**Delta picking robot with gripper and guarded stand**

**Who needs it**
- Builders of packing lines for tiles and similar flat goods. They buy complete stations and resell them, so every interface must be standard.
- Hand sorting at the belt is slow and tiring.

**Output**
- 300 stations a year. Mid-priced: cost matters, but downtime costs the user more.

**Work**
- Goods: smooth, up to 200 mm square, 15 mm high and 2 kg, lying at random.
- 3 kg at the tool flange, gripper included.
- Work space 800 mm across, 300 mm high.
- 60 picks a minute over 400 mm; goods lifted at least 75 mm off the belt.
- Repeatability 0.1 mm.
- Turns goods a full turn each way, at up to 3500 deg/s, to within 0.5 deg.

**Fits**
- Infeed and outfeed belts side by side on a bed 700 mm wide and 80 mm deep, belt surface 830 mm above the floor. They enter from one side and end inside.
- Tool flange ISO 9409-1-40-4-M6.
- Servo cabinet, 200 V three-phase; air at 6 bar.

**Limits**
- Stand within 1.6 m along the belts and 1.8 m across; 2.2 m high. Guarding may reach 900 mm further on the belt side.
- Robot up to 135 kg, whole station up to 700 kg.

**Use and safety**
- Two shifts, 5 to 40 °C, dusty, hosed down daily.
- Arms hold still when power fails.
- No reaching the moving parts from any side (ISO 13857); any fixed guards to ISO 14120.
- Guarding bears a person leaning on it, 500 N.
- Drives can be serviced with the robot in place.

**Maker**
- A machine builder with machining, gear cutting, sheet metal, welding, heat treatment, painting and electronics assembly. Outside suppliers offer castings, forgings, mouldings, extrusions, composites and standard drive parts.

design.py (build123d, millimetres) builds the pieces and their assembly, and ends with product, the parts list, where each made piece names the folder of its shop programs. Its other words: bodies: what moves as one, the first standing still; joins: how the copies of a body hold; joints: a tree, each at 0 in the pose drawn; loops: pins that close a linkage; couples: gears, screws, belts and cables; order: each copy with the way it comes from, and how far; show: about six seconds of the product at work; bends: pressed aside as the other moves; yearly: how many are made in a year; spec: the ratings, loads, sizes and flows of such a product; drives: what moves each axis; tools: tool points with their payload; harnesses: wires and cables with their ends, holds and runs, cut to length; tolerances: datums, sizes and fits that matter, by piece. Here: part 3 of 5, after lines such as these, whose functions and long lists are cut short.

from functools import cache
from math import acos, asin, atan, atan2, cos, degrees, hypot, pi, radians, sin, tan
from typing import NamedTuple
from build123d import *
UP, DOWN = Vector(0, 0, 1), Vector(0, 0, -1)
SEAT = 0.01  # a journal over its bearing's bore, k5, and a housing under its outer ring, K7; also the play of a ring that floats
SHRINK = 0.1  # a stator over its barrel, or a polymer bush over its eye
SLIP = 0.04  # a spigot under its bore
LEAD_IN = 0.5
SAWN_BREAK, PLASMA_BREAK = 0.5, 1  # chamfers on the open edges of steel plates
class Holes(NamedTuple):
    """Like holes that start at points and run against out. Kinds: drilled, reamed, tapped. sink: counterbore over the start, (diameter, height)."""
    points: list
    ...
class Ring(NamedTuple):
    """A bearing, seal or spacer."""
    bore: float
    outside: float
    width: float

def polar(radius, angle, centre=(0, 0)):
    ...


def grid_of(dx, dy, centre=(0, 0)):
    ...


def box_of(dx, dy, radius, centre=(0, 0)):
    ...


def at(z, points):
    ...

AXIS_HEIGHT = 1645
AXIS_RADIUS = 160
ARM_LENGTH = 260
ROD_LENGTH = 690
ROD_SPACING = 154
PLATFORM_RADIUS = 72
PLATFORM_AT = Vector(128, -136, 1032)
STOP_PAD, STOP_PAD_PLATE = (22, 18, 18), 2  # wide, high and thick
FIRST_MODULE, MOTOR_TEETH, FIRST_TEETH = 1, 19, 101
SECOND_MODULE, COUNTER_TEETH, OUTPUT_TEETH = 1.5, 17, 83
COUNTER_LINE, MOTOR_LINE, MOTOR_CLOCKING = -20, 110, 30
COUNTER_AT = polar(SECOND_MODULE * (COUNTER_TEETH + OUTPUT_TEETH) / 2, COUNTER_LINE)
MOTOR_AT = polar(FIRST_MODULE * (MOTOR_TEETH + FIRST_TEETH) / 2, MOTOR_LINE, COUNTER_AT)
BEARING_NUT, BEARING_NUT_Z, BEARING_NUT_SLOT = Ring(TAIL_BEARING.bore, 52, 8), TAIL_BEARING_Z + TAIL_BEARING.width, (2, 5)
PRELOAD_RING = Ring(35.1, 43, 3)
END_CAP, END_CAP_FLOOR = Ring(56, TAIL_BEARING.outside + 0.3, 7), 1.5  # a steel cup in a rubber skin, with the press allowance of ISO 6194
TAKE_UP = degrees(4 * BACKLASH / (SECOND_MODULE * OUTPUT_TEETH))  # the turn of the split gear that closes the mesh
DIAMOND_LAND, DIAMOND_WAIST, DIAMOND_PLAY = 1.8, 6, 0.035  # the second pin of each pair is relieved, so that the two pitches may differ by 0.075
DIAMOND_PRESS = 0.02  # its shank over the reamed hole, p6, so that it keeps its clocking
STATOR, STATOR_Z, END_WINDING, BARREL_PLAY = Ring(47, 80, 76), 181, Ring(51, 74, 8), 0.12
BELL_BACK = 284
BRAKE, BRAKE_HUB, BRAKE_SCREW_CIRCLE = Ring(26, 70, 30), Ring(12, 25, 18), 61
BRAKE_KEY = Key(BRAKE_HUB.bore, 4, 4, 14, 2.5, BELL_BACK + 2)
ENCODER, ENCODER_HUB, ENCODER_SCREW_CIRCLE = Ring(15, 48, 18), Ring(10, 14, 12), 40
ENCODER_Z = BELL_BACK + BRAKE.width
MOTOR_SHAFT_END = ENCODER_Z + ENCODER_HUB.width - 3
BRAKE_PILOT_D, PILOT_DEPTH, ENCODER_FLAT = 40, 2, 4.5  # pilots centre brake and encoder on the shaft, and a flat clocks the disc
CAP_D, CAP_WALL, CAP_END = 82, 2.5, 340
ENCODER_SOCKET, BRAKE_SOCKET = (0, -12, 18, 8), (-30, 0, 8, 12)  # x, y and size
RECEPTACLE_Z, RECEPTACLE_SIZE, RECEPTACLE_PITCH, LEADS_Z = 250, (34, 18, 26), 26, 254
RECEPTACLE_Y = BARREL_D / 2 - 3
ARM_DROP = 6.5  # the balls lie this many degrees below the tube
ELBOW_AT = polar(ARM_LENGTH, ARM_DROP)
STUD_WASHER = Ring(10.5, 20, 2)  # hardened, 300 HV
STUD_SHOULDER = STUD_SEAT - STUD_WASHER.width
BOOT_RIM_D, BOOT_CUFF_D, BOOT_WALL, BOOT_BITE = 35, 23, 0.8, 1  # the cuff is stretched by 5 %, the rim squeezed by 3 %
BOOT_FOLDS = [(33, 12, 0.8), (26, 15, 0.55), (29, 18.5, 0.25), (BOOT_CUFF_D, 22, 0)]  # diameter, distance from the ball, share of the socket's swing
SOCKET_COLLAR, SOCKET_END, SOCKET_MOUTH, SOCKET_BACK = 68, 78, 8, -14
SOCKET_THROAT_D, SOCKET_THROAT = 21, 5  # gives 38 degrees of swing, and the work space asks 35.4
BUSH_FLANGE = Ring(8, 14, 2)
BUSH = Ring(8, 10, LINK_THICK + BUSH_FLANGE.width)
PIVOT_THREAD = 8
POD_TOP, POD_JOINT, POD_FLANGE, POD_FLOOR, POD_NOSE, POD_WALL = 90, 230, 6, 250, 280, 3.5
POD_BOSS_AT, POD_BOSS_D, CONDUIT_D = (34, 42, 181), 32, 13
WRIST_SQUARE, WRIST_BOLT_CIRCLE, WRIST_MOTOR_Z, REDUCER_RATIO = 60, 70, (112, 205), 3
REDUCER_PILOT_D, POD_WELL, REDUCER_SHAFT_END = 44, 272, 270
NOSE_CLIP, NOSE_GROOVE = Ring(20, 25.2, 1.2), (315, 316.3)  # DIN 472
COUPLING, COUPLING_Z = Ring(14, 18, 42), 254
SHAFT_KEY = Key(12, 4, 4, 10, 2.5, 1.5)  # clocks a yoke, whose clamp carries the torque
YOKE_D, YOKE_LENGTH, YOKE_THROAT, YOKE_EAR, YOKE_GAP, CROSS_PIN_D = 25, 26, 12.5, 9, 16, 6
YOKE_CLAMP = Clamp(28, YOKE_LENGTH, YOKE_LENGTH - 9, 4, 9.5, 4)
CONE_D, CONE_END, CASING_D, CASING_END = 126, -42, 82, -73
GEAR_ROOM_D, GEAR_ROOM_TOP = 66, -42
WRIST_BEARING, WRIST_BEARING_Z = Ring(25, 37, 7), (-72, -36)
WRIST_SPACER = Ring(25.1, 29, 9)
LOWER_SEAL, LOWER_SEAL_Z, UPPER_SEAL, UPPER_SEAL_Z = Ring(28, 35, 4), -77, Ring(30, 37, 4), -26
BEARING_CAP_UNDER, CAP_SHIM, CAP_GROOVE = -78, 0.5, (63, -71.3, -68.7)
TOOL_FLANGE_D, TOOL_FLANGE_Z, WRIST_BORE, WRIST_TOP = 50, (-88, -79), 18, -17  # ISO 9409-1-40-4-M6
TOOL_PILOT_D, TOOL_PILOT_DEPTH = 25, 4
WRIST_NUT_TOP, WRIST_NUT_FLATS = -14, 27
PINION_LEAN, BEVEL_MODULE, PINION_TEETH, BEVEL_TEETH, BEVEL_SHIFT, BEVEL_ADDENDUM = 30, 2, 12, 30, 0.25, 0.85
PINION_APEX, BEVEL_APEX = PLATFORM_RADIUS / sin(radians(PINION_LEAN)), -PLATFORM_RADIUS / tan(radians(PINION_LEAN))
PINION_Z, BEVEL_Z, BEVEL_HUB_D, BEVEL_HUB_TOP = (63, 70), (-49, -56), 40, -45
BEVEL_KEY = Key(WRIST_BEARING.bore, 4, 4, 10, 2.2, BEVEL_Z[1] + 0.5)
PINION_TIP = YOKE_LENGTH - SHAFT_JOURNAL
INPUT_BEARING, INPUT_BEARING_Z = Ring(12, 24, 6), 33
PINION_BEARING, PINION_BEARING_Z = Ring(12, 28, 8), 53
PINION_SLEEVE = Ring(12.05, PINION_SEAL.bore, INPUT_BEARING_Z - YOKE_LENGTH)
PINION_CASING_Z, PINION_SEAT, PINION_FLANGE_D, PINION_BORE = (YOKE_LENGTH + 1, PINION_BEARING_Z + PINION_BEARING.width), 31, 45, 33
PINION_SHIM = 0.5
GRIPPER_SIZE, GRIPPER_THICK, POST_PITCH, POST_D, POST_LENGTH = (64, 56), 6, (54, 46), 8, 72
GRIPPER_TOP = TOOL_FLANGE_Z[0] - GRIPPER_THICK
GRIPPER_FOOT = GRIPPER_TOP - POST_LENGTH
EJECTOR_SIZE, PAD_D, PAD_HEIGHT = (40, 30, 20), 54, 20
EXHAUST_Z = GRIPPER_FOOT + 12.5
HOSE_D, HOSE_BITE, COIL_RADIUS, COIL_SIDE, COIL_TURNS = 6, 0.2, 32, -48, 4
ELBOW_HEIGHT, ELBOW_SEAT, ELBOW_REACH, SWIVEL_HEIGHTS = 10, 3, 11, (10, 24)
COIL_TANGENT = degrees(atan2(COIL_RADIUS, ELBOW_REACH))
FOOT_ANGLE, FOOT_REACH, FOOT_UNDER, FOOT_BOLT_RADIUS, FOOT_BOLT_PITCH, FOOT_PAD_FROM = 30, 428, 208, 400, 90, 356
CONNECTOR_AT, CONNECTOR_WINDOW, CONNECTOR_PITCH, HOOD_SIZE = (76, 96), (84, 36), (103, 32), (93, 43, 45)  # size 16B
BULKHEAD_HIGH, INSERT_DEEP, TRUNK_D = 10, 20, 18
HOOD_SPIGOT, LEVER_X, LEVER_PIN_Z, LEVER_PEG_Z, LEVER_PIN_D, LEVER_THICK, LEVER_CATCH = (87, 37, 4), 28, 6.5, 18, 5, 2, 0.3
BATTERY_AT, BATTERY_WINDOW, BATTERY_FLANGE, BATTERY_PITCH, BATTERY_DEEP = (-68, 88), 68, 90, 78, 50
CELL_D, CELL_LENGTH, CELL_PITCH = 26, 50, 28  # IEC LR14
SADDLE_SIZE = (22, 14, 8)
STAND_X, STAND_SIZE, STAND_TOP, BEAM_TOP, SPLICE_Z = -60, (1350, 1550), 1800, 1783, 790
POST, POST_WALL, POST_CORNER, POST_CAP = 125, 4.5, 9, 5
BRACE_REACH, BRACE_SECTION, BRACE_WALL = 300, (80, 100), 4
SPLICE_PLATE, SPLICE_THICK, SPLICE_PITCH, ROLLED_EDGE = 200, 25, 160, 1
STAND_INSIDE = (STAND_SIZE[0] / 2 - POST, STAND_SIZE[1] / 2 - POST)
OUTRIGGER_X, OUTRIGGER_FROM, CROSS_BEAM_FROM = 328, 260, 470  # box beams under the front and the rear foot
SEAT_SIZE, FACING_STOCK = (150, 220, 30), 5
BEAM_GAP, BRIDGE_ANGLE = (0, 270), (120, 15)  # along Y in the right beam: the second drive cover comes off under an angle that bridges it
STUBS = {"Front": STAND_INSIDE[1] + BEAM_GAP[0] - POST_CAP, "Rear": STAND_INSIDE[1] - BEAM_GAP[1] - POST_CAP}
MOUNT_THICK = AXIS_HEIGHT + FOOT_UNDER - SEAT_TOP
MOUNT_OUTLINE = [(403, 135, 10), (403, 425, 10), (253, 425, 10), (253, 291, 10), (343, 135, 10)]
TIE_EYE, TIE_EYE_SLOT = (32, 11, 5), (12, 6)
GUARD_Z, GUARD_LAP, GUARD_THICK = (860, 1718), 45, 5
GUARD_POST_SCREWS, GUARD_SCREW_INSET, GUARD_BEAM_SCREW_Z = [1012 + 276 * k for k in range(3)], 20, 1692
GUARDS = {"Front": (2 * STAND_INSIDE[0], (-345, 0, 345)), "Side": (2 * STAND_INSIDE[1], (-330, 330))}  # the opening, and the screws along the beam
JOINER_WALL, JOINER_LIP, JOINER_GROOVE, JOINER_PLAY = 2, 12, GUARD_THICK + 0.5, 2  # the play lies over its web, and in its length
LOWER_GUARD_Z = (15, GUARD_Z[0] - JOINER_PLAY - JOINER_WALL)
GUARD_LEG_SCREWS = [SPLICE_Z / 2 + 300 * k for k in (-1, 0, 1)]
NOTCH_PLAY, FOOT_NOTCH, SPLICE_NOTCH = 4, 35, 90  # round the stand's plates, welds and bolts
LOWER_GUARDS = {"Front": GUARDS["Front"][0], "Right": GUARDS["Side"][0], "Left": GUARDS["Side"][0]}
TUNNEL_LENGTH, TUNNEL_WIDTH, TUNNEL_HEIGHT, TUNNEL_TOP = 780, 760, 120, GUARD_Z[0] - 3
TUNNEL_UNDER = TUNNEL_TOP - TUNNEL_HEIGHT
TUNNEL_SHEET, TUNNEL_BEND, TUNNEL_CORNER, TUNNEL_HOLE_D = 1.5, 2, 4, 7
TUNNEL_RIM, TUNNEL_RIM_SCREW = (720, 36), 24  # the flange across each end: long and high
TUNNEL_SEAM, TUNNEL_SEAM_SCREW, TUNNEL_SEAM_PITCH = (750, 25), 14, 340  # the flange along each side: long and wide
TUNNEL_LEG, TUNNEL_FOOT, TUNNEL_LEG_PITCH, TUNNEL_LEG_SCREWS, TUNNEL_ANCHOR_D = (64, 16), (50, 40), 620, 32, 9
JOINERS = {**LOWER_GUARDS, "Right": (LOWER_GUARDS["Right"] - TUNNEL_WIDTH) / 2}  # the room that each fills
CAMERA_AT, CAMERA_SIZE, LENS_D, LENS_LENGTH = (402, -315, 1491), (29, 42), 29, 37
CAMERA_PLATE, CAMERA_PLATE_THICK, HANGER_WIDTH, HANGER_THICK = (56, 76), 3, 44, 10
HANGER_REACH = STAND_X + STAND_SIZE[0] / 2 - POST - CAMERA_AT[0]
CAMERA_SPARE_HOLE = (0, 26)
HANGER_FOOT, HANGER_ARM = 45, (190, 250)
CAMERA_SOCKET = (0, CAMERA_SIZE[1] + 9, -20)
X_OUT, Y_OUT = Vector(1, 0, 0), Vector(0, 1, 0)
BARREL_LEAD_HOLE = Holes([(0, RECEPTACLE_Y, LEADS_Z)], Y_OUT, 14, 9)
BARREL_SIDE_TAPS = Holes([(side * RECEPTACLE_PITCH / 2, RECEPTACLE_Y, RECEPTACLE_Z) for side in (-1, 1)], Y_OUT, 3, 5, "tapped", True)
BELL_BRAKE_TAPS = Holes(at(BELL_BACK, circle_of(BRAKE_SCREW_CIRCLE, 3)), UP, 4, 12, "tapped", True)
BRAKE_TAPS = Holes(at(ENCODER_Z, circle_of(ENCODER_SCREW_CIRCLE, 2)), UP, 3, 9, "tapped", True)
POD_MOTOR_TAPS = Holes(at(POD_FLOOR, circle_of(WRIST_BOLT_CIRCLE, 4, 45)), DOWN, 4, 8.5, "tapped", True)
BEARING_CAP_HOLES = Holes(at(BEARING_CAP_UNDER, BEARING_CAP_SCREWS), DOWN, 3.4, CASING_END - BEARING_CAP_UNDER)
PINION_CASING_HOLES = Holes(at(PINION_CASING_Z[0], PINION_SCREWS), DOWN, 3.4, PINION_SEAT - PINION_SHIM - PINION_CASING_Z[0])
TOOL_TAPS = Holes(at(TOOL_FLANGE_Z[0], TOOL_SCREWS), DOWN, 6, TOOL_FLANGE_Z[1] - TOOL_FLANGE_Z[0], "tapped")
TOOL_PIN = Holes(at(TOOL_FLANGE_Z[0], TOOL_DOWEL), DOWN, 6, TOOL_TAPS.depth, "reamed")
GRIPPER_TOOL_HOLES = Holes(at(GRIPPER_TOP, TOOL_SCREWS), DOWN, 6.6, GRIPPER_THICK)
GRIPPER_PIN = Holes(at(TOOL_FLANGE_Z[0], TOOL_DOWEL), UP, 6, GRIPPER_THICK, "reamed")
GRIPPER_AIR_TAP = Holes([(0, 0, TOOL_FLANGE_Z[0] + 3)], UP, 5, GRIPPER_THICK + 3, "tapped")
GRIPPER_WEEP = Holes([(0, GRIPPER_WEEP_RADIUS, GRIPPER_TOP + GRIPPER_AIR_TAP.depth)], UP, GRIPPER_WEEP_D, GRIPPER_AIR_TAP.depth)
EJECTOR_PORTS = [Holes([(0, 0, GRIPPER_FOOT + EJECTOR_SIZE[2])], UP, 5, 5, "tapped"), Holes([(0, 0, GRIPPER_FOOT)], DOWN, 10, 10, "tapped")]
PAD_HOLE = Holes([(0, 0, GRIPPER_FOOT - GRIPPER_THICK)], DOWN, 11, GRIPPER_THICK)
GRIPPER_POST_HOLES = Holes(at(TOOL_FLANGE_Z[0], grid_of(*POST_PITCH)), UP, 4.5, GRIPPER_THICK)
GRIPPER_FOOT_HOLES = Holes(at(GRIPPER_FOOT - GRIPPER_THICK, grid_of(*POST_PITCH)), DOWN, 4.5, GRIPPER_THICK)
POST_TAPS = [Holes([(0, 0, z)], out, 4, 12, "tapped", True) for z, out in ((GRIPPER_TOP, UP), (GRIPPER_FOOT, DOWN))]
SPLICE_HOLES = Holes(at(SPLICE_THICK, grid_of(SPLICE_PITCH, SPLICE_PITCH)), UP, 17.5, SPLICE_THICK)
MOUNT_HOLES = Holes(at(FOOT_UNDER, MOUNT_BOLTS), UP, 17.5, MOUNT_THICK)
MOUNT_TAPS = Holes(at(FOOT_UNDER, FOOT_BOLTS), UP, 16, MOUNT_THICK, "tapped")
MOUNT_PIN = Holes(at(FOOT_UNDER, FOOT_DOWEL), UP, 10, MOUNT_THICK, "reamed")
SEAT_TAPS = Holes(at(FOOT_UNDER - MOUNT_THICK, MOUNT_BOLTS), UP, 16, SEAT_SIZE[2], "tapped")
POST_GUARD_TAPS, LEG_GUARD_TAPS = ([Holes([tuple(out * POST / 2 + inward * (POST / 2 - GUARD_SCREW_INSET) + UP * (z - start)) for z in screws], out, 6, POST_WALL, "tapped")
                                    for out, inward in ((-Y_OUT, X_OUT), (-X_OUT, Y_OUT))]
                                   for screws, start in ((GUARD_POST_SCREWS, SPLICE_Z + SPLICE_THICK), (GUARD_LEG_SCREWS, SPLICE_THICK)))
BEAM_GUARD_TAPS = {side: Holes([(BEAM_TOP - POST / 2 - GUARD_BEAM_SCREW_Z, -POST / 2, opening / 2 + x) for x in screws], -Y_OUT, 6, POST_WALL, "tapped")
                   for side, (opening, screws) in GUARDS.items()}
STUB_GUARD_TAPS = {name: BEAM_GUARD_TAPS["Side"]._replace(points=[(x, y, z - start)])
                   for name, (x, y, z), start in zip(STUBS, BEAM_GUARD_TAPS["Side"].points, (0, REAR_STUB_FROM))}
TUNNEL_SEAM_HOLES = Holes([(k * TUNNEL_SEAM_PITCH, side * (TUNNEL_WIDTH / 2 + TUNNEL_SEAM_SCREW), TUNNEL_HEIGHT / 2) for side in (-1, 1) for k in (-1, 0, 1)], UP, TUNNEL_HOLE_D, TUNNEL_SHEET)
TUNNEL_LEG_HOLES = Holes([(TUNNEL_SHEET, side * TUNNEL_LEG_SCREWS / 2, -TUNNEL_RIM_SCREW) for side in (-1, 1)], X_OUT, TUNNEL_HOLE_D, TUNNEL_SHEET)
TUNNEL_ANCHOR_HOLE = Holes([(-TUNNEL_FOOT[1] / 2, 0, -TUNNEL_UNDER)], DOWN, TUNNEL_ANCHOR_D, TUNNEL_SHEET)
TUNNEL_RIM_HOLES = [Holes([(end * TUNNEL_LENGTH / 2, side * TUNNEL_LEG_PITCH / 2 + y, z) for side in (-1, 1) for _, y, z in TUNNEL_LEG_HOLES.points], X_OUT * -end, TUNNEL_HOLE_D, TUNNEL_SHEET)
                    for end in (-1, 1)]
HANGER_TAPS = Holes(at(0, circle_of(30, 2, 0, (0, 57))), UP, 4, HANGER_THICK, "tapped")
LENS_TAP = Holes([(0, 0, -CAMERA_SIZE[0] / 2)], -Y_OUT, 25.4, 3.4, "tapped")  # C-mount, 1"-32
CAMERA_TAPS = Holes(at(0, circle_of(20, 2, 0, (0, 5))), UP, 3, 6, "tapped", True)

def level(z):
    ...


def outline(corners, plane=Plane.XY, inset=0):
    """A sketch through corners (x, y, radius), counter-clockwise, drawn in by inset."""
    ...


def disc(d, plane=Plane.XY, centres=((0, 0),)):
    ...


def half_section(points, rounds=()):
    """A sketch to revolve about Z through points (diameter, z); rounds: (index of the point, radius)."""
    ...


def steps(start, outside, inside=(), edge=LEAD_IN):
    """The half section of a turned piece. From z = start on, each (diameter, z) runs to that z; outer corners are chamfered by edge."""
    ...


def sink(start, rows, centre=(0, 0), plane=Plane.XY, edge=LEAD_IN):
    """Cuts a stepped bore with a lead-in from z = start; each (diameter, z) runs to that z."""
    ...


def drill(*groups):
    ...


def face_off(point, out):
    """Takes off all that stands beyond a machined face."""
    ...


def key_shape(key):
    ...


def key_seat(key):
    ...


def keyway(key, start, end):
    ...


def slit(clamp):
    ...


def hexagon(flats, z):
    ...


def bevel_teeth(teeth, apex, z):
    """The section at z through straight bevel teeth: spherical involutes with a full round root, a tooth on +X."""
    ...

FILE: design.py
def make_bearing_cap():
    groove_d, groove_from, groove_to = CAP_GROOVE
    spigot, top = GEAR_ROOM_D - SLIP, WRIST_BEARING_Z[0] + WRIST_BEARING.width
    with BuildPart() as cap:
        revolve(steps(BEARING_CAP_UNDER, [(CASING_D, CASING_END - CAP_SHIM), (spigot, groove_to + 1.7), (WRIST_BEARING.outside + 7, top)],
                      [(LOWER_SEAL.bore + 3, LOWER_SEAL_Z), (LOWER_SEAL.outside, WRIST_BEARING_Z[0]), (WRIST_BEARING.outside - SEAT, top)], 0.3))
        revolve(half_section([(groove_d, groove_from), (CASING_D, groove_from), (CASING_D, groove_to), (groove_d, groove_to)]), mode=Mode.SUBTRACT)
        drill(BEARING_CAP_HOLES)
    return cap.part


def make_wrist_shaft():
    with BuildPart() as shaft:
        revolve(steps(TOOL_FLANGE_Z[0], [(TOOL_FLANGE_D, TOOL_FLANGE_Z[1]), (LOWER_SEAL.bore, WRIST_BEARING_Z[0]), (WRIST_BEARING.bore + SEAT, WRIST_BEARING_Z[1] + WRIST_BEARING.width - 2), (24, WRIST_TOP)],
                      [(TOOL_PILOT_D, TOOL_FLANGE_Z[0] + TOOL_PILOT_DEPTH), (WRIST_BORE, WRIST_TOP)], 0.3))
        key_seat(BEVEL_KEY)
        drill(TOOL_TAPS, TOOL_PIN)
    return shaft.part


def make_wrist_nut():
    """Clamps bearings, spacers and gear; the upper seal runs on it."""
    start = WRIST_BEARING_Z[1] + WRIST_BEARING.width
    with BuildPart() as nut:
        revolve(steps(start, [(WRIST_SPACER.outside - 0.4, start + 1.5), (UPPER_SEAL.bore, WRIST_NUT_TOP)], [(24, WRIST_NUT_TOP)], 0.3))
        for side in (1, -1):
            with Locations((side * (WRIST_NUT_FLATS / 2 + 2), 0, WRIST_NUT_TOP)):
                Box(4, UPPER_SEAL.bore, 10, mode=Mode.SUBTRACT)
    return nut.part


def make_ring(ring, edge=0.3):
    with BuildPart() as part:
        revolve(steps(0, [(ring.outside, ring.width)], [(ring.bore, ring.width)], edge))
    return part.part


def make_wrist_spacer():
    return make_ring(WRIST_SPACER)


def make_seal_sleeve():
    return make_ring(PINION_SLEEVE)

def make_bevel_gear():
    with BuildPart() as gear:
        loft([bevel_teeth(BEVEL_TEETH, BEVEL_APEX, z) for z in BEVEL_Z], ruled=True)
        extrude(disc(BEVEL_HUB_D, level(BEVEL_Z[0])), BEVEL_HUB_TOP - BEVEL_Z[0])
        sink(BEVEL_Z[1], [(WRIST_BEARING.bore, BEVEL_HUB_TOP)])
        keyway(BEVEL_KEY, BEVEL_Z[1], BEVEL_HUB_TOP)
    return gear.part


def make_bevel_pinion():
    with BuildPart() as pinion:
        revolve(steps(PINION_TIP, [(SHAFT_KEY.shaft - SEAT, YOKE_LENGTH + 0.5), (PINION_BEARING.bore + SEAT, PINION_CASING_Z[1]), (PINION_BEARING.bore + 4, PINION_Z[0] + 1)], edge=0.3))
        loft([bevel_teeth(PINION_TEETH, PINION_APEX, z) for z in PINION_Z], ruled=True)
        key_seat(SHAFT_KEY._replace(z=PINION_TIP + SHAFT_KEY.z))
    return pinion.part


def make_pinion_casing():
    start, end = PINION_CASING_Z
    shoulder = INPUT_BEARING_Z + INPUT_BEARING.width
    with BuildPart() as casing:
        revolve(steps(start, [(PINION_FLANGE_D, PINION_SEAT - PINION_SHIM), (PINION_BORE - SLIP, end)],
                      [(INPUT_BEARING.outside - SEAT, shoulder), (INPUT_BEARING.outside - 3, shoulder + 4), (PINION_BEARING.outside - 3, PINION_BEARING_Z), (PINION_BEARING.outside - SEAT, end)], 0.3))
        drill(PINION_CASING_HOLES)
    return casing.part


def shim(outside, pilot, screws, thick):
    with BuildPart() as part:
        with BuildSketch():
            Circle(outside / 2)
            Circle(pilot / 2 + 0.5, mode=Mode.SUBTRACT)
            with Locations(*[p[:2] for p in screws.points]):
                Circle(screws.d / 2, mode=Mode.SUBTRACT)
        extrude(amount=thick)
    return part.part


def make_pinion_shim():
    return shim(PINION_FLANGE_D, PINION_BORE, PINION_CASING_HOLES, PINION_SHIM)


def make_cap_shim():
    """Chosen by measure from 0.2 to 0.8 thick, so that the wrist's bearings are just free of end play."""
    return shim(CASING_D, GEAR_ROOM_D, BEARING_CAP_HOLES, CAP_SHIM)


# Gripper
def make_gripper_plate():
    with BuildPart() as plate:
        extrude(outline(box_of(*GRIPPER_SIZE, 4), level(GRIPPER_TOP)), GRIPPER_THICK)
        revolve(steps(GRIPPER_TOP + 1, [(TOOL_PILOT_D - SLIP, GRIPPER_AIR_TAP.points[0][2])]))
        drill(GRIPPER_TOOL_HOLES, GRIPPER_PIN, GRIPPER_AIR_TAP, GRIPPER_POST_HOLES, GRIPPER_WEEP)
    return plate.part


def make_gripper_post():
    with BuildPart() as post:
        revolve(steps(GRIPPER_FOOT, [(POST_D, GRIPPER_TOP)], edge=0.3))
        drill(*POST_TAPS)
    return post.part


def make_pad_plate():
    with BuildPart() as plate:
        extrude(outline(box_of(*GRIPPER_SIZE, 4), level(GRIPPER_FOOT)), -GRIPPER_THICK)
        drill(PAD_HOLE, GRIPPER_FOOT_HOLES)
    return plate.part


# Stand
def square_tube(length, size=(POST, POST), wall=POST_WALL):
    with BuildPart() as tube:
        with BuildSketch():
            RectangleRounded(*size, POST_CORNER)
            RectangleRounded(size[0] - 2 * wall, size[1] - 2 * wall, POST_CORNER - wall, mode=Mode.SUBTRACT)
        extrude(amount=length)
    return tube.part


def make_post():
    with BuildPart() as post:
        add(square_tube(STAND_TOP - POST_CAP - SPLICE_Z - SPLICE_THICK))
        drill(*POST_GUARD_TAPS)
    return post.part


def make_leg():
    with BuildPart() as leg:
        add(square_tube(SPLICE_Z - 2 * SPLICE_THICK))
        drill(*LEG_GUARD_TAPS)
    return leg.part


def make_beam(side):
    with BuildPart() as beam:
        add(square_tube(GUARDS[side][0]))
        drill(BEAM_GUARD_TAPS[side])
    return beam.part


def make_stub(name):
    with BuildPart() as stub:
        add(square_tube(STUBS[name]))
        drill(STUB_GUARD_TAPS[name])
    return stub.part


def make_bridge():
    """Its legs carry on the top and the outer wall of the two stubs."""
    (leg, thick), (start, end) = BRIDGE_ANGLE, BEAM_GAP
    with BuildPart() as bridge:
        with BuildSketch():
            Rectangle(leg, thick, align=Align.MIN)
            Rectangle(thick, leg, align=Align.MIN)
        extrude(amount=end - start)
    return bridge.part


def make_cross_beam():
    return square_tube(2 * STAND_INSIDE[0])


def make_outrigger():
    return square_tube(STAND_INSIDE[1] - OUTRIGGER_FROM - POST_CAP)


def make_strut():
    return square_tube(STAND_INSIDE[0] - STAND_X - OUTRIGGER_X - POST / 2)


def make_brace():
    length, back = hypot(BRACE_REACH, BRACE_REACH), -BRACE_SECTION[0] / 2
    with BuildPart() as brace:
        add(square_tube(length, BRACE_SECTION, BRACE_WALL))
        face_off((back, 0, 0), X_OUT + DOWN)
        face_off((back, 0, length), X_OUT + UP)
    return brace.part


def make_post_cap():
    with BuildPart() as cap:
        extrude(outline(box_of(POST, POST, POST_CORNER)), POST_CAP)
    return cap.part


def make_splice_plate():
    with BuildPart() as plate:
        Box(SPLICE_PLATE, SPLICE_PLATE, SPLICE_THICK, align=(Align.CENTER, Align.CENTER, Align.MIN))
        fillet(plate.edges().filter_by(Axis.X), ROLLED_EDGE)
        chamfer(plate.faces().filter_by(Plane.YZ).edges(), SAWN_BREAK)
        drill(SPLICE_HOLES)
    return plate.part


def make_seat(stock=0):
    """The three seats are faced and tapped in one set-up, on the welded frame."""
    wide, long, thick = SEAT_SIZE
    with BuildPart() as seat:
        with Locations((OUTRIGGER_X, OUTRIGGER_FROM, BEAM_TOP - AXIS_HEIGHT)):
            Box(wide, long, thick + stock, align=(Align.CENTER, Align.MIN, Align.MIN))
        chamfer(seat.edges(), SAWN_BREAK)
        drill(SEAT_TAPS)
    return seat.part


def guard_outline(side):
    """X from the middle of the opening, Y up from the floor."""
    return outline(box_of(GUARDS[side][0] + 2 * GUARD_LAP, GUARD_Z[1] - GUARD_Z[0], 4, (0, sum(GUARD_Z) / 2)))


def guard_holes(side):
    opening, screws = GUARDS[side]
    places = [(x, GUARD_BEAM_SCREW_Z) for x in screws] + [(k * (opening / 2 + GUARD_SCREW_INSET), z) for k in (-1, 1) for z in GUARD_POST_SCREWS]
    return Holes(at(GUARD_THICK, places), UP, 8, GUARD_THICK)


def make_guard(side):
    """A fixed guard, which only a tool takes off. The rear one is."""
    with BuildPart() as panel:
        extrude(guard_outline(side), GUARD_THICK)
        drill(guard_holes(side))
    return panel.part


def lower_guard_outline(side):
    """Notched round the stand's plates, and on the right for the tunnel."""
    (under, top), half = LOWER_GUARD_Z, LOWER_GUARDS[side] / 2
    edge, notch, low, high = half + GUARD_LAP, half - (SPLICE_PLATE - POST) / 2 - NOTCH_PLAY, SPLICE_Z - SPLICE_NOTCH / 2, SPLICE_Z + SPLICE_NOTCH / 2
    corners = [(notch, under), (notch, FOOT_NOTCH), (edge, FOOT_NOTCH), (edge, low), (notch, low), (notch, high), (edge, high), (edge, top)]
    if side == "Right":
        corners += [(TUNNEL_WIDTH / 2 + NOTCH_PLAY, z) for z in (top, TUNNEL_UNDER - NOTCH_PLAY)]
    return outline([(k * x, z, 4) for k in (1, -1) for x, z in corners[::k]])


def lower_guard_holes(side):
    """Six for the legs, and then those for the tunnel."""
    places = [(k * (LOWER_GUARDS[side] / 2 + GUARD_SCREW_INSET), z) for k in (-1, 1) for z in GUARD_LEG_SCREWS]
    if side == "Right":
        places += [(y, TUNNEL_UNDER + z) for _, y, z in TUNNEL_RIM_HOLES[0].points]
    return guard_holes("Front")._replace(points=at(GUARD_THICK, places))


def make_lower_guard(side):
    with BuildPart() as panel:
        extrude(lower_guard_outline(side), GUARD_THICK)
        drill(lower_guard_holes(side))
    return panel.part


def joiner_section():
    """Y up from the edge that it sits on."""
    with BuildSketch() as section:
        with Locations((0, JOINER_WALL / 2)):
            Rectangle(JOINER_GROOVE, JOINER_WALL)
            with GridLocations(JOINER_GROOVE + JOINER_WALL, 0, 2, 1):
                RectangleRounded(JOINER_WALL, JOINER_WALL + 2 * JOINER_LIP, 0.8)
    return section.sketch


def make_joiner(side):
    """A clear H-section that takes the edges of both guards, so that a hand can't push them apart."""
    with BuildPart() as joiner:
        extrude(joiner_section(), (JOINERS[side] - JOINER_PLAY) / 2, both=True)
    return joiner.part


def bent_section(plane, points):
    """The section of a bent sheet, which lies to the right of a line through points."""
    ways = [Vector(b) - Vector(a) for a, b in zip(points, points[1:])]
    with BuildSketch(plane) as section:
        with BuildLine():
            FilletPolyline(points, radius=[TUNNEL_BEND + TUNNEL_SHEET * (come.cross(go).Z < 0) for come, go in zip(ways, ways[1:])])
            offset(amount=TUNNEL_SHEET, side=Side.RIGHT)
        make_face()
    return section.sketch


def make_tunnel_half():
    """The floor, and turned over the roof."""
    wall, seam, end = TUNNEL_WIDTH / 2 - TUNNEL_SHEET, TUNNEL_WIDTH / 2 + TUNNEL_SEAM[1], TUNNEL_LENGTH / 2
    trough = [(wall, TUNNEL_SHEET), (wall, TUNNEL_HEIGHT / 2), (seam, TUNNEL_HEIGHT / 2)]
    with BuildPart() as half:
        extrude(bent_section(Plane.YZ, [(k * y, z) for k in (-1, 1) for y, z in trough[::k]]), end - TUNNEL_BEND, both=True)
        with BuildSketch(level(TUNNEL_HEIGHT / 2)):
            with GridLocations(TUNNEL_LENGTH, 0, 2, 1):
                Rectangle(TUNNEL_LENGTH - TUNNEL_SEAM[0], 2 * seam)
        extrude(amount=-TUNNEL_SHEET - TUNNEL_BEND, mode=Mode.SUBTRACT)
        extrude(bent_section(Plane.XZ, [(end, -TUNNEL_RIM[1]), (end, 0), (-end, 0), (-end, -TUNNEL_RIM[1])]), TUNNEL_RIM[0] / 2, both=True)
        upright = half.edges().filter_by(Axis.Z).group_by(Axis.Y)
        fillet(upright[0] + upright[-1] + half.edges().filter_by(Axis.X).group_by(Axis.Z)[0], TUNNEL_CORNER)
        drill(TUNNEL_SEAM_HOLES, *TUNNEL_RIM_HOLES)
    return half.part


def make_tunnel_leg():
    """A channel with its back on the tunnel's end flange. Its foot takes one of the site's floor anchors."""
    (wide, deep), floor = TUNNEL_LEG, -TUNNEL_UNDER
    inside = wide / 2 - TUNNEL_SHEET
    with BuildPart() as leg:
        channel = bent_section(level(-TUNNEL_BEND), [(deep, inside), (TUNNEL_SHEET, inside), (TUNNEL_SHEET, -inside), (deep, -inside)])
        extrude(channel, TUNNEL_UNDER - 2 * TUNNEL_BEND - TUNNEL_SHEET, DOWN)
        extrude(bent_section(Plane.XZ, [(-TUNNEL_FOOT[1], floor + TUNNEL_SHEET), (0, floor + TUNNEL_SHEET), (0, -TUNNEL_BEND)]), TUNNEL_FOOT[0] / 2, both=True)
        fillet(leg.edges().filter_by(Axis.Y).group_by(Axis.X)[-1] + leg.edges().filter_by(Axis.Z).group_by(Axis.X)[0], TUNNEL_CORNER)
        drill(TUNNEL_LEG_HOLES, TUNNEL_ANCHOR_HOLE)
    return leg.part


def make_tie_eye():
    """Stands on its two feet, and a cable tie passes between them."""
    with BuildPart() as eye:
        with BuildSketch() as flat:
            Rectangle(*TIE_EYE[:2], align=(Align.CENTER, Align.MIN))
            fillet(flat.vertices().group_by(Axis.Y)[-1], 4)
            Rectangle(*TIE_EYE_SLOT, align=(Align.CENTER, Align.MIN), mode=Mode.SUBTRACT)
        extrude(amount=TIE_EYE[2])
    return eye.part


def make_mounting_plate():
    with BuildPart() as plate:
        extrude(outline(MOUNT_OUTLINE, level(FOOT_UNDER)), -MOUNT_THICK)
        chamfer(plate.faces().filter_by(Plane.XY).edges(), PLASMA_BREAK)
        drill(MOUNT_HOLES, MOUNT_TAPS, MOUNT_PIN)
    return plate.part


def make_camera_hanger():
    half, (under, top) = HANGER_WIDTH / 2, HANGER_ARM
    with BuildPart() as hanger:
        extrude(outline([(-half, HANGER_FOOT, 2), (half, HANGER_FOOT, 2), (half, under, 15), (HANGER_REACH, under, 1), (HANGER_REACH, top, 1), (-half, top, 20)]), -HANGER_THICK)
        drill(HANGER_TAPS)
    return hanger.part


def make_camera_plate():
    with BuildPart() as plate:
        with BuildSketch() as flat:
            Rectangle(*CAMERA_PLATE, align=(Align.CENTER, Align.MIN))
            chamfer(flat.vertices().group_by(Axis.Y)[0], 4)
            for holes in (HANGER_TAPS, CAMERA_TAPS):
                with Locations(*holes.points):
                    Circle(holes.d / 2 + 0.25, mode=Mode.SUBTRACT)
            with Locations(CAMERA_SPARE_HOLE):
                Circle(CAMERA_TAPS.d / 2 + 0.25, mode=Mode.SUBTRACT)
        extrude(amount=CAMERA_PLATE_THICK)
    return plate.part


# Bought parts
CAP_HEADS = {3: (5.5, 2.5), 4: (7, 3), 5: (8.5, 4), 6: (10, 5), 8: (13, 6), 12: (18, 10), 16: (24, 14)}  # ISO 4762: head, key
HEX_HEADS = {5: (8, 3.5), 6: (10, 4), 8: (13, 5.3), 10: (16, 6.4)}  # ISO 4017: flats, height


def shank(d, length):
    tip = min(0.6, 0.12 * d)
    return half_section([(0, -length), (d - 2 * tip, -length), (d, tip - length), (d, 0), (0, 0)])


def hex_head(flats, start, height):
    corner, bevel = flats / cos(pi / 6) + 0.02, flats * 0.045
    with BuildPart() as head:
        extrude(hexagon(flats, start), height)
        revolve(half_section([(0, start), (corner, start), (corner, start + height - bevel), (flats - 0.1, start + height), (0, start + height)]), mode=Mode.INTERSECT)
    return head.part


def make_cap_screw(d, length):
    head, key = CAP_HEADS[d]
    with BuildPart() as screw:
        revolve(shank(d, length))
        revolve(half_section([(0, 0), (head, 0), (head, 0.9 * d), (head - 0.18 * d, d), (0, d)]))
        extrude(hexagon(key, d), -0.55 * d, mode=Mode.SUBTRACT)
    return screw.part


def make_button_screw(d, length):
    head, high = 1.75 * d, 0.55 * d
    with BuildPart() as screw:
        revolve(shank(d, length))
        revolve(half_section([(0, 0), (head, 0), (head, 0.2 * high), (0.72 * head, high), (0, high)], [(3, 2)]))
        extrude(hexagon(2 * d / 3, high), -0.35 * d, mode=Mode.SUBTRACT)
    return screw.part


def make_hex_bolt(d, length):
    with BuildPart() as bolt:
        revolve(shank(d, length))
        add(hex_head(HEX_HEADS[d][0], 0, HEX_HEADS[d][1]))
    return bolt.part


def make_set_screw(d, length):
    with BuildPart() as screw:
        revolve(shank(d, length))
        extrude(hexagon(d / 2, 0), -d / 2, mode=Mode.SUBTRACT)
    return screw.part


def make_nut(d, flats, height):
    with BuildPart() as nut:
        add(hex_head(flats, 0, height))
        extrude(disc(d), height, mode=Mode.SUBTRACT)
    return nut.part


def make_insert_nut(d, flats, height, overall):
    with BuildPart() as nut:
        add(make_nut(d, flats, height))
        revolve(half_section([(d, height), (0.94 * flats, height), (0.8 * flats, overall), (d, overall)]))
    return nut.part


def make_dowel(d, length):
    with BuildPart() as dowel:
        revolve(steps(0, [(d, length)], edge=0.6))
    return dowel.part


def make_diamond_pin(d, length):
    """Its round half is pressed in. The other half bears on two lands along Y, and is free along X."""
    head = d - DIAMOND_PLAY
    apex = head / 2 * cos(asin(DIAMOND_LAND / head)) / (1 - DIAMOND_LAND / DIAMOND_WAIST)
    with BuildPart() as pin:
        revolve(steps(0, [(d + DIAMOND_PRESS, length / 2), (head, length)], edge=0.6))
        with BuildSketch(level(length / 2)):
            Circle(d)
            Polygon((0, -apex), (DIAMOND_WAIST / 2, 0), (0, apex), (-DIAMOND_WAIST / 2, 0), mode=Mode.SUBTRACT)
        extrude(amount=length / 2, mode=Mode.SUBTRACT)
    return pin.part


def make_key(key):
    with BuildPart() as part:
        extrude(key_shape(key), key.height)
    return part.part


def race_d(bearing):
    return bearing.bore + 0.32 * (bearing.outside - bearing.bore)


def ball_track(bearing, play=0):
    return Pos(0, 0, bearing.width / 2) * Solid.make_torus((bearing.bore + bearing.outside) / 4, 0.12 * (bearing.outside - bearing.bore) + play)


def make_inner_ring(bearing):
    with BuildPart() as ring:
        add(make_ring(bearing._replace(outside=race_d(bearing)), 0))
        add(ball_track(bearing, 0.1), mode=Mode.SUBTRACT)
    return ring.part


def make_outer_ring(bearing):
    with BuildPart() as ring:
        add(make_ring(bearing._replace(bore=race_d(bearing) + 0.6)))
        add(ball_track(bearing))
    return ring.part


def make_lip_seal(seal):
    bore, outside, width = seal
    band = (outside - bore) / 3
    with BuildPart() as part:
        revolve(half_section([(bore + 1, 0), (outside, 0), (outside, width), (outside - band, width), (outside - band, width / 3), (bore + band, width / 3), (bore + band, width - 0.5), (bore, width - 0.5), (bore, width - 1.5)]))
    return part.part


def make_bearing_nut():
    deep, wide = BEARING_NUT_SLOT
    with BuildPart() as nut:
        revolve(steps(0, [(PRELOAD_RING.outside, 1), (BEARING_NUT.outside, BEARING_NUT.width)], [(BEARING_NUT.bore, BEARING_NUT.width)], 0.3))
        with PolarLocations(BEARING_NUT.outside / 2, 4):
            Box(2 * deep, wide, 3 * BEARING_NUT.width, mode=Mode.SUBTRACT)
    return nut.part


def make_end_cap(size):
    with BuildPart() as cap:
        revolve(steps(-size.width, [(size.outside, 0)]))
        sink(-size.width, [(size.bore, -END_CAP_FLOOR)])
    return cap.part


def make_o_ring(bore, cord):
    with BuildPart() as ring:
        Torus((bore + cord) / 2, cord / 2)
    return ring.part


def make_wave_washer(ring, room, waves=3):
    rise = (room + 0.3 - ring.width) / 2
    with BuildPart() as washer:
        for half in (0, 180):
            rims = [Edge.make_spline([Vector(*polar(d / 2, a), rise * cos(radians(waves * a)) - ring.width / 2) for a in range(half, half + 181, 10)]) for d in ring[:2]]
            add(Solid.extrude(Face.make_surface_from_curves(*rims), UP * ring.width))
    return washer.part


def make_circlip():
    with BuildPart() as clip:
        add(make_ring(NOSE_CLIP, 0))
        Box(NOSE_CLIP.outside, 6, 3 * NOSE_CLIP.width, align=(Align.MIN, Align.CENTER, Align.CENTER), mode=Mode.SUBTRACT)
        eyes = [polar(NOSE_CLIP.bore / 2, side * 28) for side in (1, -1)]
        extrude(disc(3.4, centres=eyes), NOSE_CLIP.width)
        extrude(disc(2, centres=eyes), NOSE_CLIP.width, mode=Mode.SUBTRACT)
    return clip.part


def make_stator():
    """Laminated core with potted end windings."""
    with BuildPart() as stator:
        ends = (END_WINDING.width, STATOR.width - END_WINDING.width, STATOR.width)
        revolve(steps(0, list(zip((END_WINDING.outside, STATOR.outside + SHRINK, END_WINDING.outside), ends)), list(zip((END_WINDING.bore, STATOR.bore, END_WINDING.bore), ends)), LEAD_IN))
    return stator.part


def socket_tower(socket, start):
    x, y, dx, dy = socket
    extrude(outline(box_of(dx, dy, 0.8, (x, y)), level(start)), CAP_END + 1 - start)


def make_brake():
    with BuildPart() as brake:
        revolve(steps(BELL_BACK - PILOT_DEPTH + 0.2, [(BRAKE_PILOT_D - SLIP / 2, BELL_BACK), (BRAKE.outside, ENCODER_Z)], [(BRAKE.bore, BELL_BACK + 4), (53, BELL_BACK + 9), (BRAKE.bore, ENCODER_Z)]))
        socket_tower(BRAKE_SOCKET, ENCODER_Z - 1)
        extrude(disc(4.5, level(BELL_BACK), [p[:2] for p in BELL_BRAKE_TAPS.points]), BRAKE.width, mode=Mode.SUBTRACT)
        drill(BRAKE_TAPS)
    return brake.part


def make_brake_disc():
    end = BELL_BACK + BRAKE_HUB.width
    with BuildPart() as hub:
        revolve(steps(BELL_BACK, [(BRAKE_HUB.outside, BELL_BACK + 4.3), (51, BELL_BACK + 8.7), (BRAKE_HUB.outside, end)], [(BRAKE_HUB.bore, end)]))
        keyway(BRAKE_KEY, BELL_BACK, end)
    return hub.part


def make_encoder():
    with BuildPart() as encoder:
        revolve(steps(ENCODER_Z - PILOT_DEPTH, [(BRAKE.bore - SLIP / 2, ENCODER_Z), (ENCODER.outside, ENCODER_Z + ENCODER.width)]))
        sink(ENCODER_Z - PILOT_DEPTH, [(ENCODER.bore, ENCODER_Z + 8), (33, ENCODER_Z + ENCODER_HUB.width + 1), (9, ENCODER_Z + ENCODER.width)])
        socket_tower(ENCODER_SOCKET, ENCODER_Z + ENCODER.width - 1)
        extrude(disc(3.4, level(ENCODER_Z), [p[:2] for p in BRAKE_TAPS.points]), ENCODER.width, mode=Mode.SUBTRACT)
    return encoder.part


def make_encoder_disc():
    end = ENCODER_Z + ENCODER_HUB.width
    with BuildPart() as hub:
        revolve(steps(ENCODER_Z, [(ENCODER_HUB.outside, end - 2), (31, end)], [(ENCODER_HUB.bore, MOTOR_SHAFT_END), (4.5, end)]))
        with Locations((ENCODER_FLAT + SEAT, 0, MOTOR_SHAFT_END)):
            Box(1, 5, MOTOR_SHAFT_END - ENCODER_Z - 1, align=(Align.MIN, Align.CENTER, Align.MAX))
    return hub.part


def make_motor_receptacle():
    """Takes the stator's leads; its flange earths the barrel."""
    wide, high, long = RECEPTACLE_SIZE
    with BuildPart() as receptacle:
        with Locations((0, RECEPTACLE_Y, RECEPTACLE_Z)):
            Box(wide, 4, long, align=(Align.CENTER, Align.MIN, Align.CENTER))
            Box(high, high, long, align=(Align.CENTER, Align.MIN, Align.CENTER))
        with Locations((0, RECEPTACLE_Y + high, RECEPTACLE_Z)):  # tie bridge
            Box(8, 4, 12, align=(Align.CENTER, Align.MIN, Align.CENTER))
            Box(8, 2, 6, align=(Align.CENTER, Align.MIN, Align.CENTER), mode=Mode.SUBTRACT)
        extrude(disc(BARREL_LEAD_HOLE.d, Plane(BARREL_LEAD_HOLE.points[0], z_dir=Y_OUT)), high - 3, mode=Mode.SUBTRACT)
        drill(Holes(BARREL_SIDE_TAPS.points, -Y_OUT, 3.4, 4))
    return receptacle.part


def make_stop_pad():
    """The lug squeezes it against the horn; its screw lies deep, and carries none of the blow."""
    wide, high, thick = STOP_PAD
    with BuildPart() as pad:
        extrude(outline(box_of(high, wide, 2)), thick)
        drill(Holes([(0, 0, STOP_PAD_PLATE)], UP, 5.5, STOP_PAD_PLATE, sink=(9, thick)))
    return pad.part

def make_gland():
    with BuildPart() as gland:
        revolve(shank(20, 9))
        add(hex_head(27, 0, 5))
        extrude(disc(24, level(5)), 2)
        add(hex_head(27, 7, 11))
        extrude(disc(CONDUIT_D, level(-9)), 27, mode=Mode.SUBTRACT)
    return gland.part


def make_blanking_plug():
    with BuildPart() as plug:
        revolve(shank(20, 8))
        revolve(half_section([(0, 0), (24, 0), (24, 2), (22, 3), (0, 3)]))
        extrude(hexagon(8, 3), -5, mode=Mode.SUBTRACT)
    return plug.part


def make_wrist_gland():
    with BuildPart() as gland:
        revolve(shank(20, 7))
        add(hex_head(24, 0, 5))
        revolve(half_section([(0, 5), (22, 5), (22, 8), (17, 11), (0, 11)]))
        extrude(disc(CONDUIT_D, level(-7)), 18, mode=Mode.SUBTRACT)
    return gland.part


def make_boot(swing):
    """A bellows, flexed by the socket's swing. Its rim is pressed into the socket's mouth, and its cuff grips the stud's washer."""
    def skin(rows, inset):
        return [disc(d - 2 * inset, Plane.XY.rotated((share * swing, 0, 0)).offset(z)) for d, z, share in rows]
    rim = Plane.XY.rotated((swing, 0, 0))
    folds = [(BOOT_RIM_D - 3, SOCKET_MOUTH - 1, 1), *BOOT_FOLDS, (BOOT_CUFF_D - 1, STUD_SHOULDER + 1, 0)]
    with BuildPart() as boot:
        loft(skin(folds, 0), ruled=True)
        loft(skin(folds, BOOT_WALL), ruled=True, mode=Mode.SUBTRACT)
        add(rim.offset(SOCKET_THROAT).location * make_ring(Ring(BOOT_RIM_D - 5.5, BOOT_RIM_D + BOOT_BITE, SOCKET_MOUTH - SOCKET_THROAT), 0))
        add(Pos(0, 0, STUD_SHOULDER) * make_ring(Ring(STUD_WASHER.outside - BOOT_BITE, BOOT_CUFF_D, STUD_WASHER.width), 0))
    return boot.part


def make_tie_saddle():
    long, wide, high = SADDLE_SIZE
    with BuildPart() as saddle:
        extrude(outline(box_of(long, wide, 2, (-long / 4, 0))), high)
        with Locations((-long / 2, 0, high / 2)):
            Box(5.5, wide, 3, mode=Mode.SUBTRACT)
        drill(Holes([(0, 0, 3)], UP, 4.5, 3, sink=(8, high)))
    return saddle.part


def make_grease_nipple():
    with BuildPart() as nipple:
        revolve(shank(6, 5))
        add(hex_head(7, 0, 3))
        revolve(half_section([(0, 3), (4.4, 3), (4.4, 6), (6.5, 7.5), (4, 10), (0, 10)]))
    return nipple.part


def make_flush_nipple():
    with BuildPart() as nipple:
        revolve(shank(6, 5))
        add(hex_head(7, 0, 3))
        revolve(half_section([(0, 1.5), (5, 3), (0, 3)]), mode=Mode.SUBTRACT)
    return nipple.part


def make_pivot_bush():
    with BuildPart() as bush:
        revolve(steps(0, [(BUSH_FLANGE.outside, BUSH_FLANGE.width), (BUSH.outside + SHRINK, BUSH.width)], [(BUSH.bore + SLIP, BUSH.width)], 0.3))
    return bush.part


def make_pivot_screw():
    with BuildPart() as screw:
        revolve(shank(6, PIVOT_THREAD))
        extrude(disc(BUSH.bore), BUSH.width + 0.15)
        add(hex_head(12, BUSH.width + 0.15, 4))
    return screw.part


def wrist_square(start, length):
    extrude(outline(box_of(WRIST_SQUARE, WRIST_SQUARE, 10.5), level(start)), length)
    extrude(disc(4.3, level(start), [p[:2] for p in POD_MOTOR_TAPS.points]), length, mode=Mode.SUBTRACT)


def make_wrist_motor():
    start, end = WRIST_MOTOR_Z
    with BuildPart() as motor:
        revolve(steps(start, [(50, start + 22), (58, end - 4), (50, end + 3)]))
        wrist_square(end - 8, 8)
        sink(end + 3, [(12, end - 10), (29, start + 26)])
        for y in (-1, 1):  # power and encoder sockets
            with Locations((20, 10 * y, start + 4)):
                Box(23, 16, 14, align=(Align.MIN, Align.CENTER, Align.MIN))
    return motor.part


def make_wrist_rotor():
    start, end = WRIST_MOTOR_Z
    with BuildPart() as rotor:
        revolve(steps(start + 26.3, [(28, end - 10.3), (11.9, end + 4), (8, end + 20)]))
    return rotor.part


def make_reducer():
    start = WRIST_MOTOR_Z[1]
    with BuildPart() as reducer:
        wrist_square(start, POD_FLOOR - start)
        revolve(steps(POD_FLOOR - 1, [(REDUCER_PILOT_D - SLIP, POD_FLOOR + 3)]))
        sink(start, [(50, start + 3.5), (20.1, start + 22), (46, POD_FLOOR - 8), (15.1, POD_FLOOR + 3)])
    return reducer.part


def make_reducer_sun():
    start = WRIST_MOTOR_Z[1]
    with BuildPart() as sun:
        revolve(steps(start + 4, [(20, start + 22), (12, start + 30)]))
        sink(start + 4, [(8, start + 20.5)])
    return sun.part


def make_reducer_carrier():
    start = WRIST_MOTOR_Z[1]
    with BuildPart() as carrier:
        revolve(steps(start + 22.3, [(45, POD_FLOOR - 8.3), (15, COUPLING_Z), (COUPLING.bore, REDUCER_SHAFT_END)]))
        sink(start + 22.3, [(12.6, start + 30.3)])
    return carrier.part


def make_yoke():
    with BuildPart() as yoke:
        with BuildSketch(Plane.XZ):
            SlotCenterPoint((0, YOKE_THROAT / 2 + 1), (0, 0), YOKE_EAR)
        extrude(amount=YOKE_D, both=True)
        Box(YOKE_D, YOKE_GAP, 2 * YOKE_LENGTH, mode=Mode.SUBTRACT)
        Cylinder(YOKE_D / 2, 2 * YOKE_LENGTH, mode=Mode.INTERSECT)
        revolve(steps(YOKE_THROAT, [(YOKE_CLAMP.outside, YOKE_LENGTH)], [(SHAFT_KEY.shaft, YOKE_LENGTH)]))
        keyway(SHAFT_KEY, YOKE_THROAT, YOKE_LENGTH)
        Cylinder((CROSS_PIN_D + SLIP) / 2, YOKE_D + 1, rotation=(90, 0, 0), mode=Mode.SUBTRACT)
        slit(YOKE_CLAMP)
    return yoke.part


def make_joint_cross():
    with BuildPart() as cross:
        for turn in ((0, 90, 0), (90, 0, 0)):
            Cylinder(CROSS_PIN_D / 2, YOKE_D - 1, rotation=turn)
            Cylinder(CROSS_PIN_D / 2 + 1, YOKE_GAP - 0.1, rotation=turn)
        Box(YOKE_EAR, YOKE_EAR, YOKE_EAR)
    return cross.part


def lever_pins(z):
    extrude(disc(LEVER_PIN_D, Plane.XZ, [(side * LEVER_X, z) for side in (1, -1)]), HOOD_SIZE[1] / 2 + LEVER_THICK + 2, both=True)


def make_connector():
    with BuildPart() as connector:
        extrude(outline(box_of(CONNECTOR_PITCH[0] + 11, HOOD_SIZE[1], 4)), 4)
        extrude(outline(box_of(*HOOD_SIZE[:2], 5)), BULKHEAD_HIGH)
        extrude(outline(box_of(*HOOD_SPIGOT[:2], 3), level(BULKHEAD_HIGH), 0.2), HOOD_SPIGOT[2] - 0.2)
        lever_pins(LEVER_PIN_Z)
        extrude(outline(box_of(CONNECTOR_WINDOW[0] - 2, CONNECTOR_WINDOW[1] - 2, 5)), -INSERT_DEEP)
        extrude(disc(4.5, centres=grid_of(*CONNECTOR_PITCH)), 4, mode=Mode.SUBTRACT)
    return connector.part


def make_hood():
    with BuildPart() as hood:
        loft([outline(box_of(*HOOD_SIZE[:2], 5)), outline(box_of(HOOD_SIZE[0] - 12, HOOD_SIZE[1] - 3, 5), level(HOOD_SIZE[2]))], ruled=True)
        fillet(hood.faces().sort_by(Axis.Z)[-1].edges(), 3)
        extrude(disc(36, Plane.YZ.offset(30), [(0, HOOD_SIZE[2] / 2)]), 32)
        extrude(outline(box_of(*HOOD_SPIGOT[:2], 3)), HOOD_SPIGOT[2], mode=Mode.SUBTRACT)
        lever_pins(LEVER_PEG_Z - BULKHEAD_HIGH)
    return hood.part


def make_locking_lever():
    """A stirrup that clips on the bulkhead's pins and swings on them. Its hooks snap over the hood's pegs, and pull the hood onto its seal."""
    half, grip = HOOD_SIZE[1] / 2 + 0.3, CONNECTOR_PITCH[0] / 2 + 7
    cheek = [(LEVER_X - 6, 1.5, 4), (grip + 3, 5, 1), (grip + 3, 13, 1), (LEVER_X + 6, LEVER_PEG_Z + 6, 5), (LEVER_X - 6, LEVER_PEG_Z + 6, 2)]
    with BuildPart() as lever:
        extrude(outline(cheek, Plane.XZ), half + LEVER_THICK, both=True)
        Box(2 * grip, 2 * half, 60, mode=Mode.SUBTRACT)
        with BuildSketch(Plane.XZ):
            with Locations((LEVER_X, LEVER_PIN_Z), (LEVER_X, LEVER_PEG_Z)):
                Circle(LEVER_PIN_D / 2)
                Rectangle(LEVER_X, LEVER_PIN_D - LEVER_CATCH, align=(Align.MAX, Align.CENTER))
        extrude(amount=half + LEVER_THICK, both=True, mode=Mode.SUBTRACT)
    return lever.part


def make_hood_gland():
    with BuildPart() as gland:
        add(hex_head(32, 0, 9))
        revolve(half_section([(0, 9), (31, 9), (31, 15), (24, 20), (0, 20)]))
    return gland.part


def make_battery_box():
    with BuildPart() as box:
        extrude(outline(box_of(BATTERY_FLANGE, BATTERY_FLANGE, 7)), 6)
        extrude(outline(box_of(BATTERY_WINDOW - 2, BATTERY_WINDOW - 2, 8)), -BATTERY_DEEP)
        extrude(disc(CELL_D + 0.6, level(6), grid_of(CELL_PITCH, CELL_PITCH)), -CELL_LENGTH, mode=Mode.SUBTRACT)
        extrude(disc(5.5, centres=grid_of(BATTERY_PITCH, BATTERY_PITCH)), 6, mode=Mode.SUBTRACT)
    return box.part


def make_battery_lid():
    with BuildPart() as lid:
        extrude(outline(box_of(BATTERY_FLANGE, BATTERY_FLANGE, 7), level(6)), 4)
        extrude(disc(5.5, level(6), grid_of(BATTERY_PITCH, BATTERY_PITCH)), 4, mode=Mode.SUBTRACT)
    return lid.part


def make_cell():
    with BuildPart() as cell:
        revolve(steps(0, [(CELL_D, CELL_LENGTH - 1.5), (7, CELL_LENGTH)]))
    return cell.part


def make_ejector():
    with BuildPart() as ejector:
        extrude(outline(box_of(*EJECTOR_SIZE[:2], 3), level(GRIPPER_FOOT)), EJECTOR_SIZE[2])
        for d, mode in ((14, Mode.ADD), (3, Mode.SUBTRACT)):  # silencer and exhaust
            extrude(disc(d, Plane.YZ, [(0, EXHAUST_Z)]), EJECTOR_SIZE[0] + 4, mode=mode)
        extrude(disc(2.5, level(GRIPPER_FOOT)), EJECTOR_SIZE[2], mode=Mode.SUBTRACT)
        drill(*EJECTOR_PORTS)
    return ejector.part


def make_hose_elbow():
    outlet = Plane((0, 0, ELBOW_HEIGHT), z_dir=X_OUT)
    with BuildPart() as elbow:
        revolve(shank(5, 4))
        add(hex_head(8, 0, 4))
        extrude(disc(7, level(4)), ELBOW_HEIGHT - 4)
        extrude(disc(HOSE_D + 3, outlet.offset(-4)), ELBOW_REACH + 4)
        extrude(disc(2.5, level(-4)), ELBOW_HEIGHT + 4, mode=Mode.SUBTRACT)
        sink(ELBOW_REACH, [(HOSE_D - HOSE_BITE, ELBOW_SEAT), (4, -2)], plane=outlet, edge=0)
    return elbow.part


def make_spiral_hose():
    mouth = ELBOW_HEIGHT + HOSE_BITE
    top, bottom = GRIPPER_TOP - mouth, GRIPPER_FOOT + EJECTOR_SIZE[2] + mouth
    turns = COIL_TURNS - (90 - COIL_TANGENT) / 180
    place = Pos(*polar(hypot(COIL_RADIUS, ELBOW_REACH), COIL_SIDE), bottom) * Rot(0, 0, COIL_SIDE + COIL_TANGENT + 90)
    path = place * Edge.make_helix((top - bottom) / turns, top - bottom, COIL_RADIUS, lefthand=True)
    with BuildPart() as hose:
        with BuildSketch(Plane(path @ 0, z_dir=path % 0)):
            Circle(HOSE_D / 2)
            Circle(HOSE_D / 2 - 1, mode=Mode.SUBTRACT)
        sweep(path=path, is_frenet=True)
        extrude(hose.faces().filter_by(GeomType.PLANE), ELBOW_REACH - ELBOW_SEAT)
    return hose.part


def make_swivel():
    with BuildPart() as swivel:
        revolve(shank(5, 4))
        add(hex_head(12, 0, SWIVEL_HEIGHTS[0]))
        sink(SWIVEL_HEIGHTS[0], [(7, 3), (2.5, -4)], edge=0)
    return swivel.part


def make_swivel_head():
    with BuildPart() as head:
        revolve(steps(3.05, [(7 - SLIP, SWIVEL_HEIGHTS[0] + 0.05), (12, SWIVEL_HEIGHTS[1])], [(4, SWIVEL_HEIGHTS[1])], 0.3))
    return head.part


def make_camera():
    wide, long = CAMERA_SIZE
    with BuildPart() as camera:
        extrude(outline(box_of(wide, wide, 2, (0, -wide / 2)), Plane.XZ), -long)
        extrude(disc(12, Plane(CAMERA_SOCKET, z_dir=-Y_OUT)), 10)
        drill(CAMERA_TAPS, LENS_TAP)
    return camera.part


def make_lens():
    with BuildPart() as lens:
        revolve(steps(0.6 - LENS_TAP.depth, [(LENS_TAP.d, 0), (LENS_D - 2, 11), (LENS_D - 1, 16), (LENS_D, 21), (LENS_D - 2, 23), (LENS_D, LENS_LENGTH)]))
        sink(LENS_LENGTH, [(LENS_D - 5, LENS_LENGTH - 4)])
        extrude(disc(4, Plane.YZ, [(0, 26)]), LENS_D / 2 + 5)  # focus lock
    return lens.part


def make_suction_pad():
    top = GRIPPER_FOOT - GRIPPER_THICK
    with BuildPart() as pad:
        revolve(half_section([(4, top + 14), (10, top + 14), (10, top), (PAD_D - 4, top), (PAD_D - 4, top - 7), (PAD_D - 10, top - 11), (PAD_D, top - PAD_HEIGHT + 2), (PAD_D, top - PAD_HEIGHT),
                              (PAD_D - 5, top - PAD_HEIGHT), (PAD_D - 18, top - 11), (4, top - 11)]))
    return pad.part


class Limb:
    """One arm with its pair of rods, reaching for the platform."""

    def __init__(self, index):
        self.outward = Vector(polar(1, 180 + 120 * index))
        self.axis = UP.cross(self.outward)
        self.hub = self.outward * AXIS_RADIUS + UP * AXIS_HEIGHT
        self.foot = PLATFORM_AT + self.outward * PLATFORM_RADIUS
        self.angle = self.angle_for(PLATFORM_AT)
        self.drive = Plane(self.hub, x_dir=-self.outward, z_dir=self.axis).location
        output = 180 + self.angle - ARM_DROP
        counter = meshed(output + TAKE_UP / 2, OUTPUT_TEETH, COUNTER_TEETH, COUNTER_LINE)
        self.arm = self.drive * Rot(0, 0, output)
        self.counter = self.drive * Pos(*COUNTER_AT) * Rot(0, 0, counter)
        self.motor = self.drive * Pos(*MOTOR_AT) * Rot(0, 0, MOTOR_CLOCKING)
        self.rotor = self.drive * Pos(*MOTOR_AT) * Rot(0, 0, meshed(counter, FIRST_TEETH, MOTOR_TEETH, MOTOR_LINE))
        self.elbow = spot(self.arm, *ELBOW_AT, 0)
        self.along = (self.foot - self.elbow).normalized()
        self.normal = self.axis.cross(self.along).normalized()
        self.pair = Plane(self.elbow, x_dir=self.normal, z_dir=self.along).location
        self.rods = [Pos(self.axis * side * ROD_SPACING / 2) * self.pair for side in (1, -1)]
        balls = [(end + self.axis * side * ROD_SPACING / 2, side, way) for side in (1, -1) for end, way in ((self.elbow, 1), (self.foot, -1))]
        self.sockets = [Plane(ball, x_dir=self.normal * -side * way, z_dir=self.along * way).location for ball, side, way in balls]
        self.studs = [Plane(ball, x_dir=self.normal, z_dir=self.axis * -side).location for ball, side, _ in balls]
        self.swing = abs(degrees(asin(self.along.dot(self.axis))))
        flexed_about = self.normal if self.along.dot(self.axis) < 0 else -self.normal
        self.boots = [Plane(ball, x_dir=flexed_about, z_dir=self.axis * -side).location for ball, side, _ in balls]

    def angle_for(self, platform):
        """The arm's angle below level with the platform's middle at that point."""
        span = platform + self.outward * PLATFORM_RADIUS - self.hub
        out = span.dot(self.outward)
        return degrees(atan2(-span.Z, out) - acos((span.length ** 2 + ARM_LENGTH ** 2 - ROD_LENGTH ** 2) / (2 * ARM_LENGTH * hypot(out, span.Z))))

    def links(self, down, face):
        """The seats of two link plates, one on each side of the rods."""
        return [Plane(self.elbow + self.along * down + self.normal * side * face, x_dir=self.axis.cross(self.normal) * side, z_dir=self.normal * side).location for side in (1, -1)]


def meshed(angle, teeth, other_teeth, line):
    """The angle of a gear that meshes, in the direction line, with one that stands at angle."""
    return line + 180 + (180 - (angle - line) * teeth) / other_teeth


def spot(frame, x, y, z):
    return (frame * Pos(x, y, z)).position


def way(frame, x, y, z):
    return spot(frame, x, y, z) - frame.position


def placed(piece, frames, seats=(Location(),)):
    return [frame * seat * piece for frame in frames for seat in seats]


def diamond_seat(pins, lift):
    """The seat in the second of two dowel holes, with X toward the first."""
    first, second = map(Vector, pins.points)
    return Plane(second + pins.out * lift, x_dir=first - second, z_dir=pins.out).location


def lifts(*heights):
    return [Pos(0, 0, z) for z in heights]


LIMBS = [Limb(k) for k in range(3)]
WRIST_LIMB = LIMBS[0]
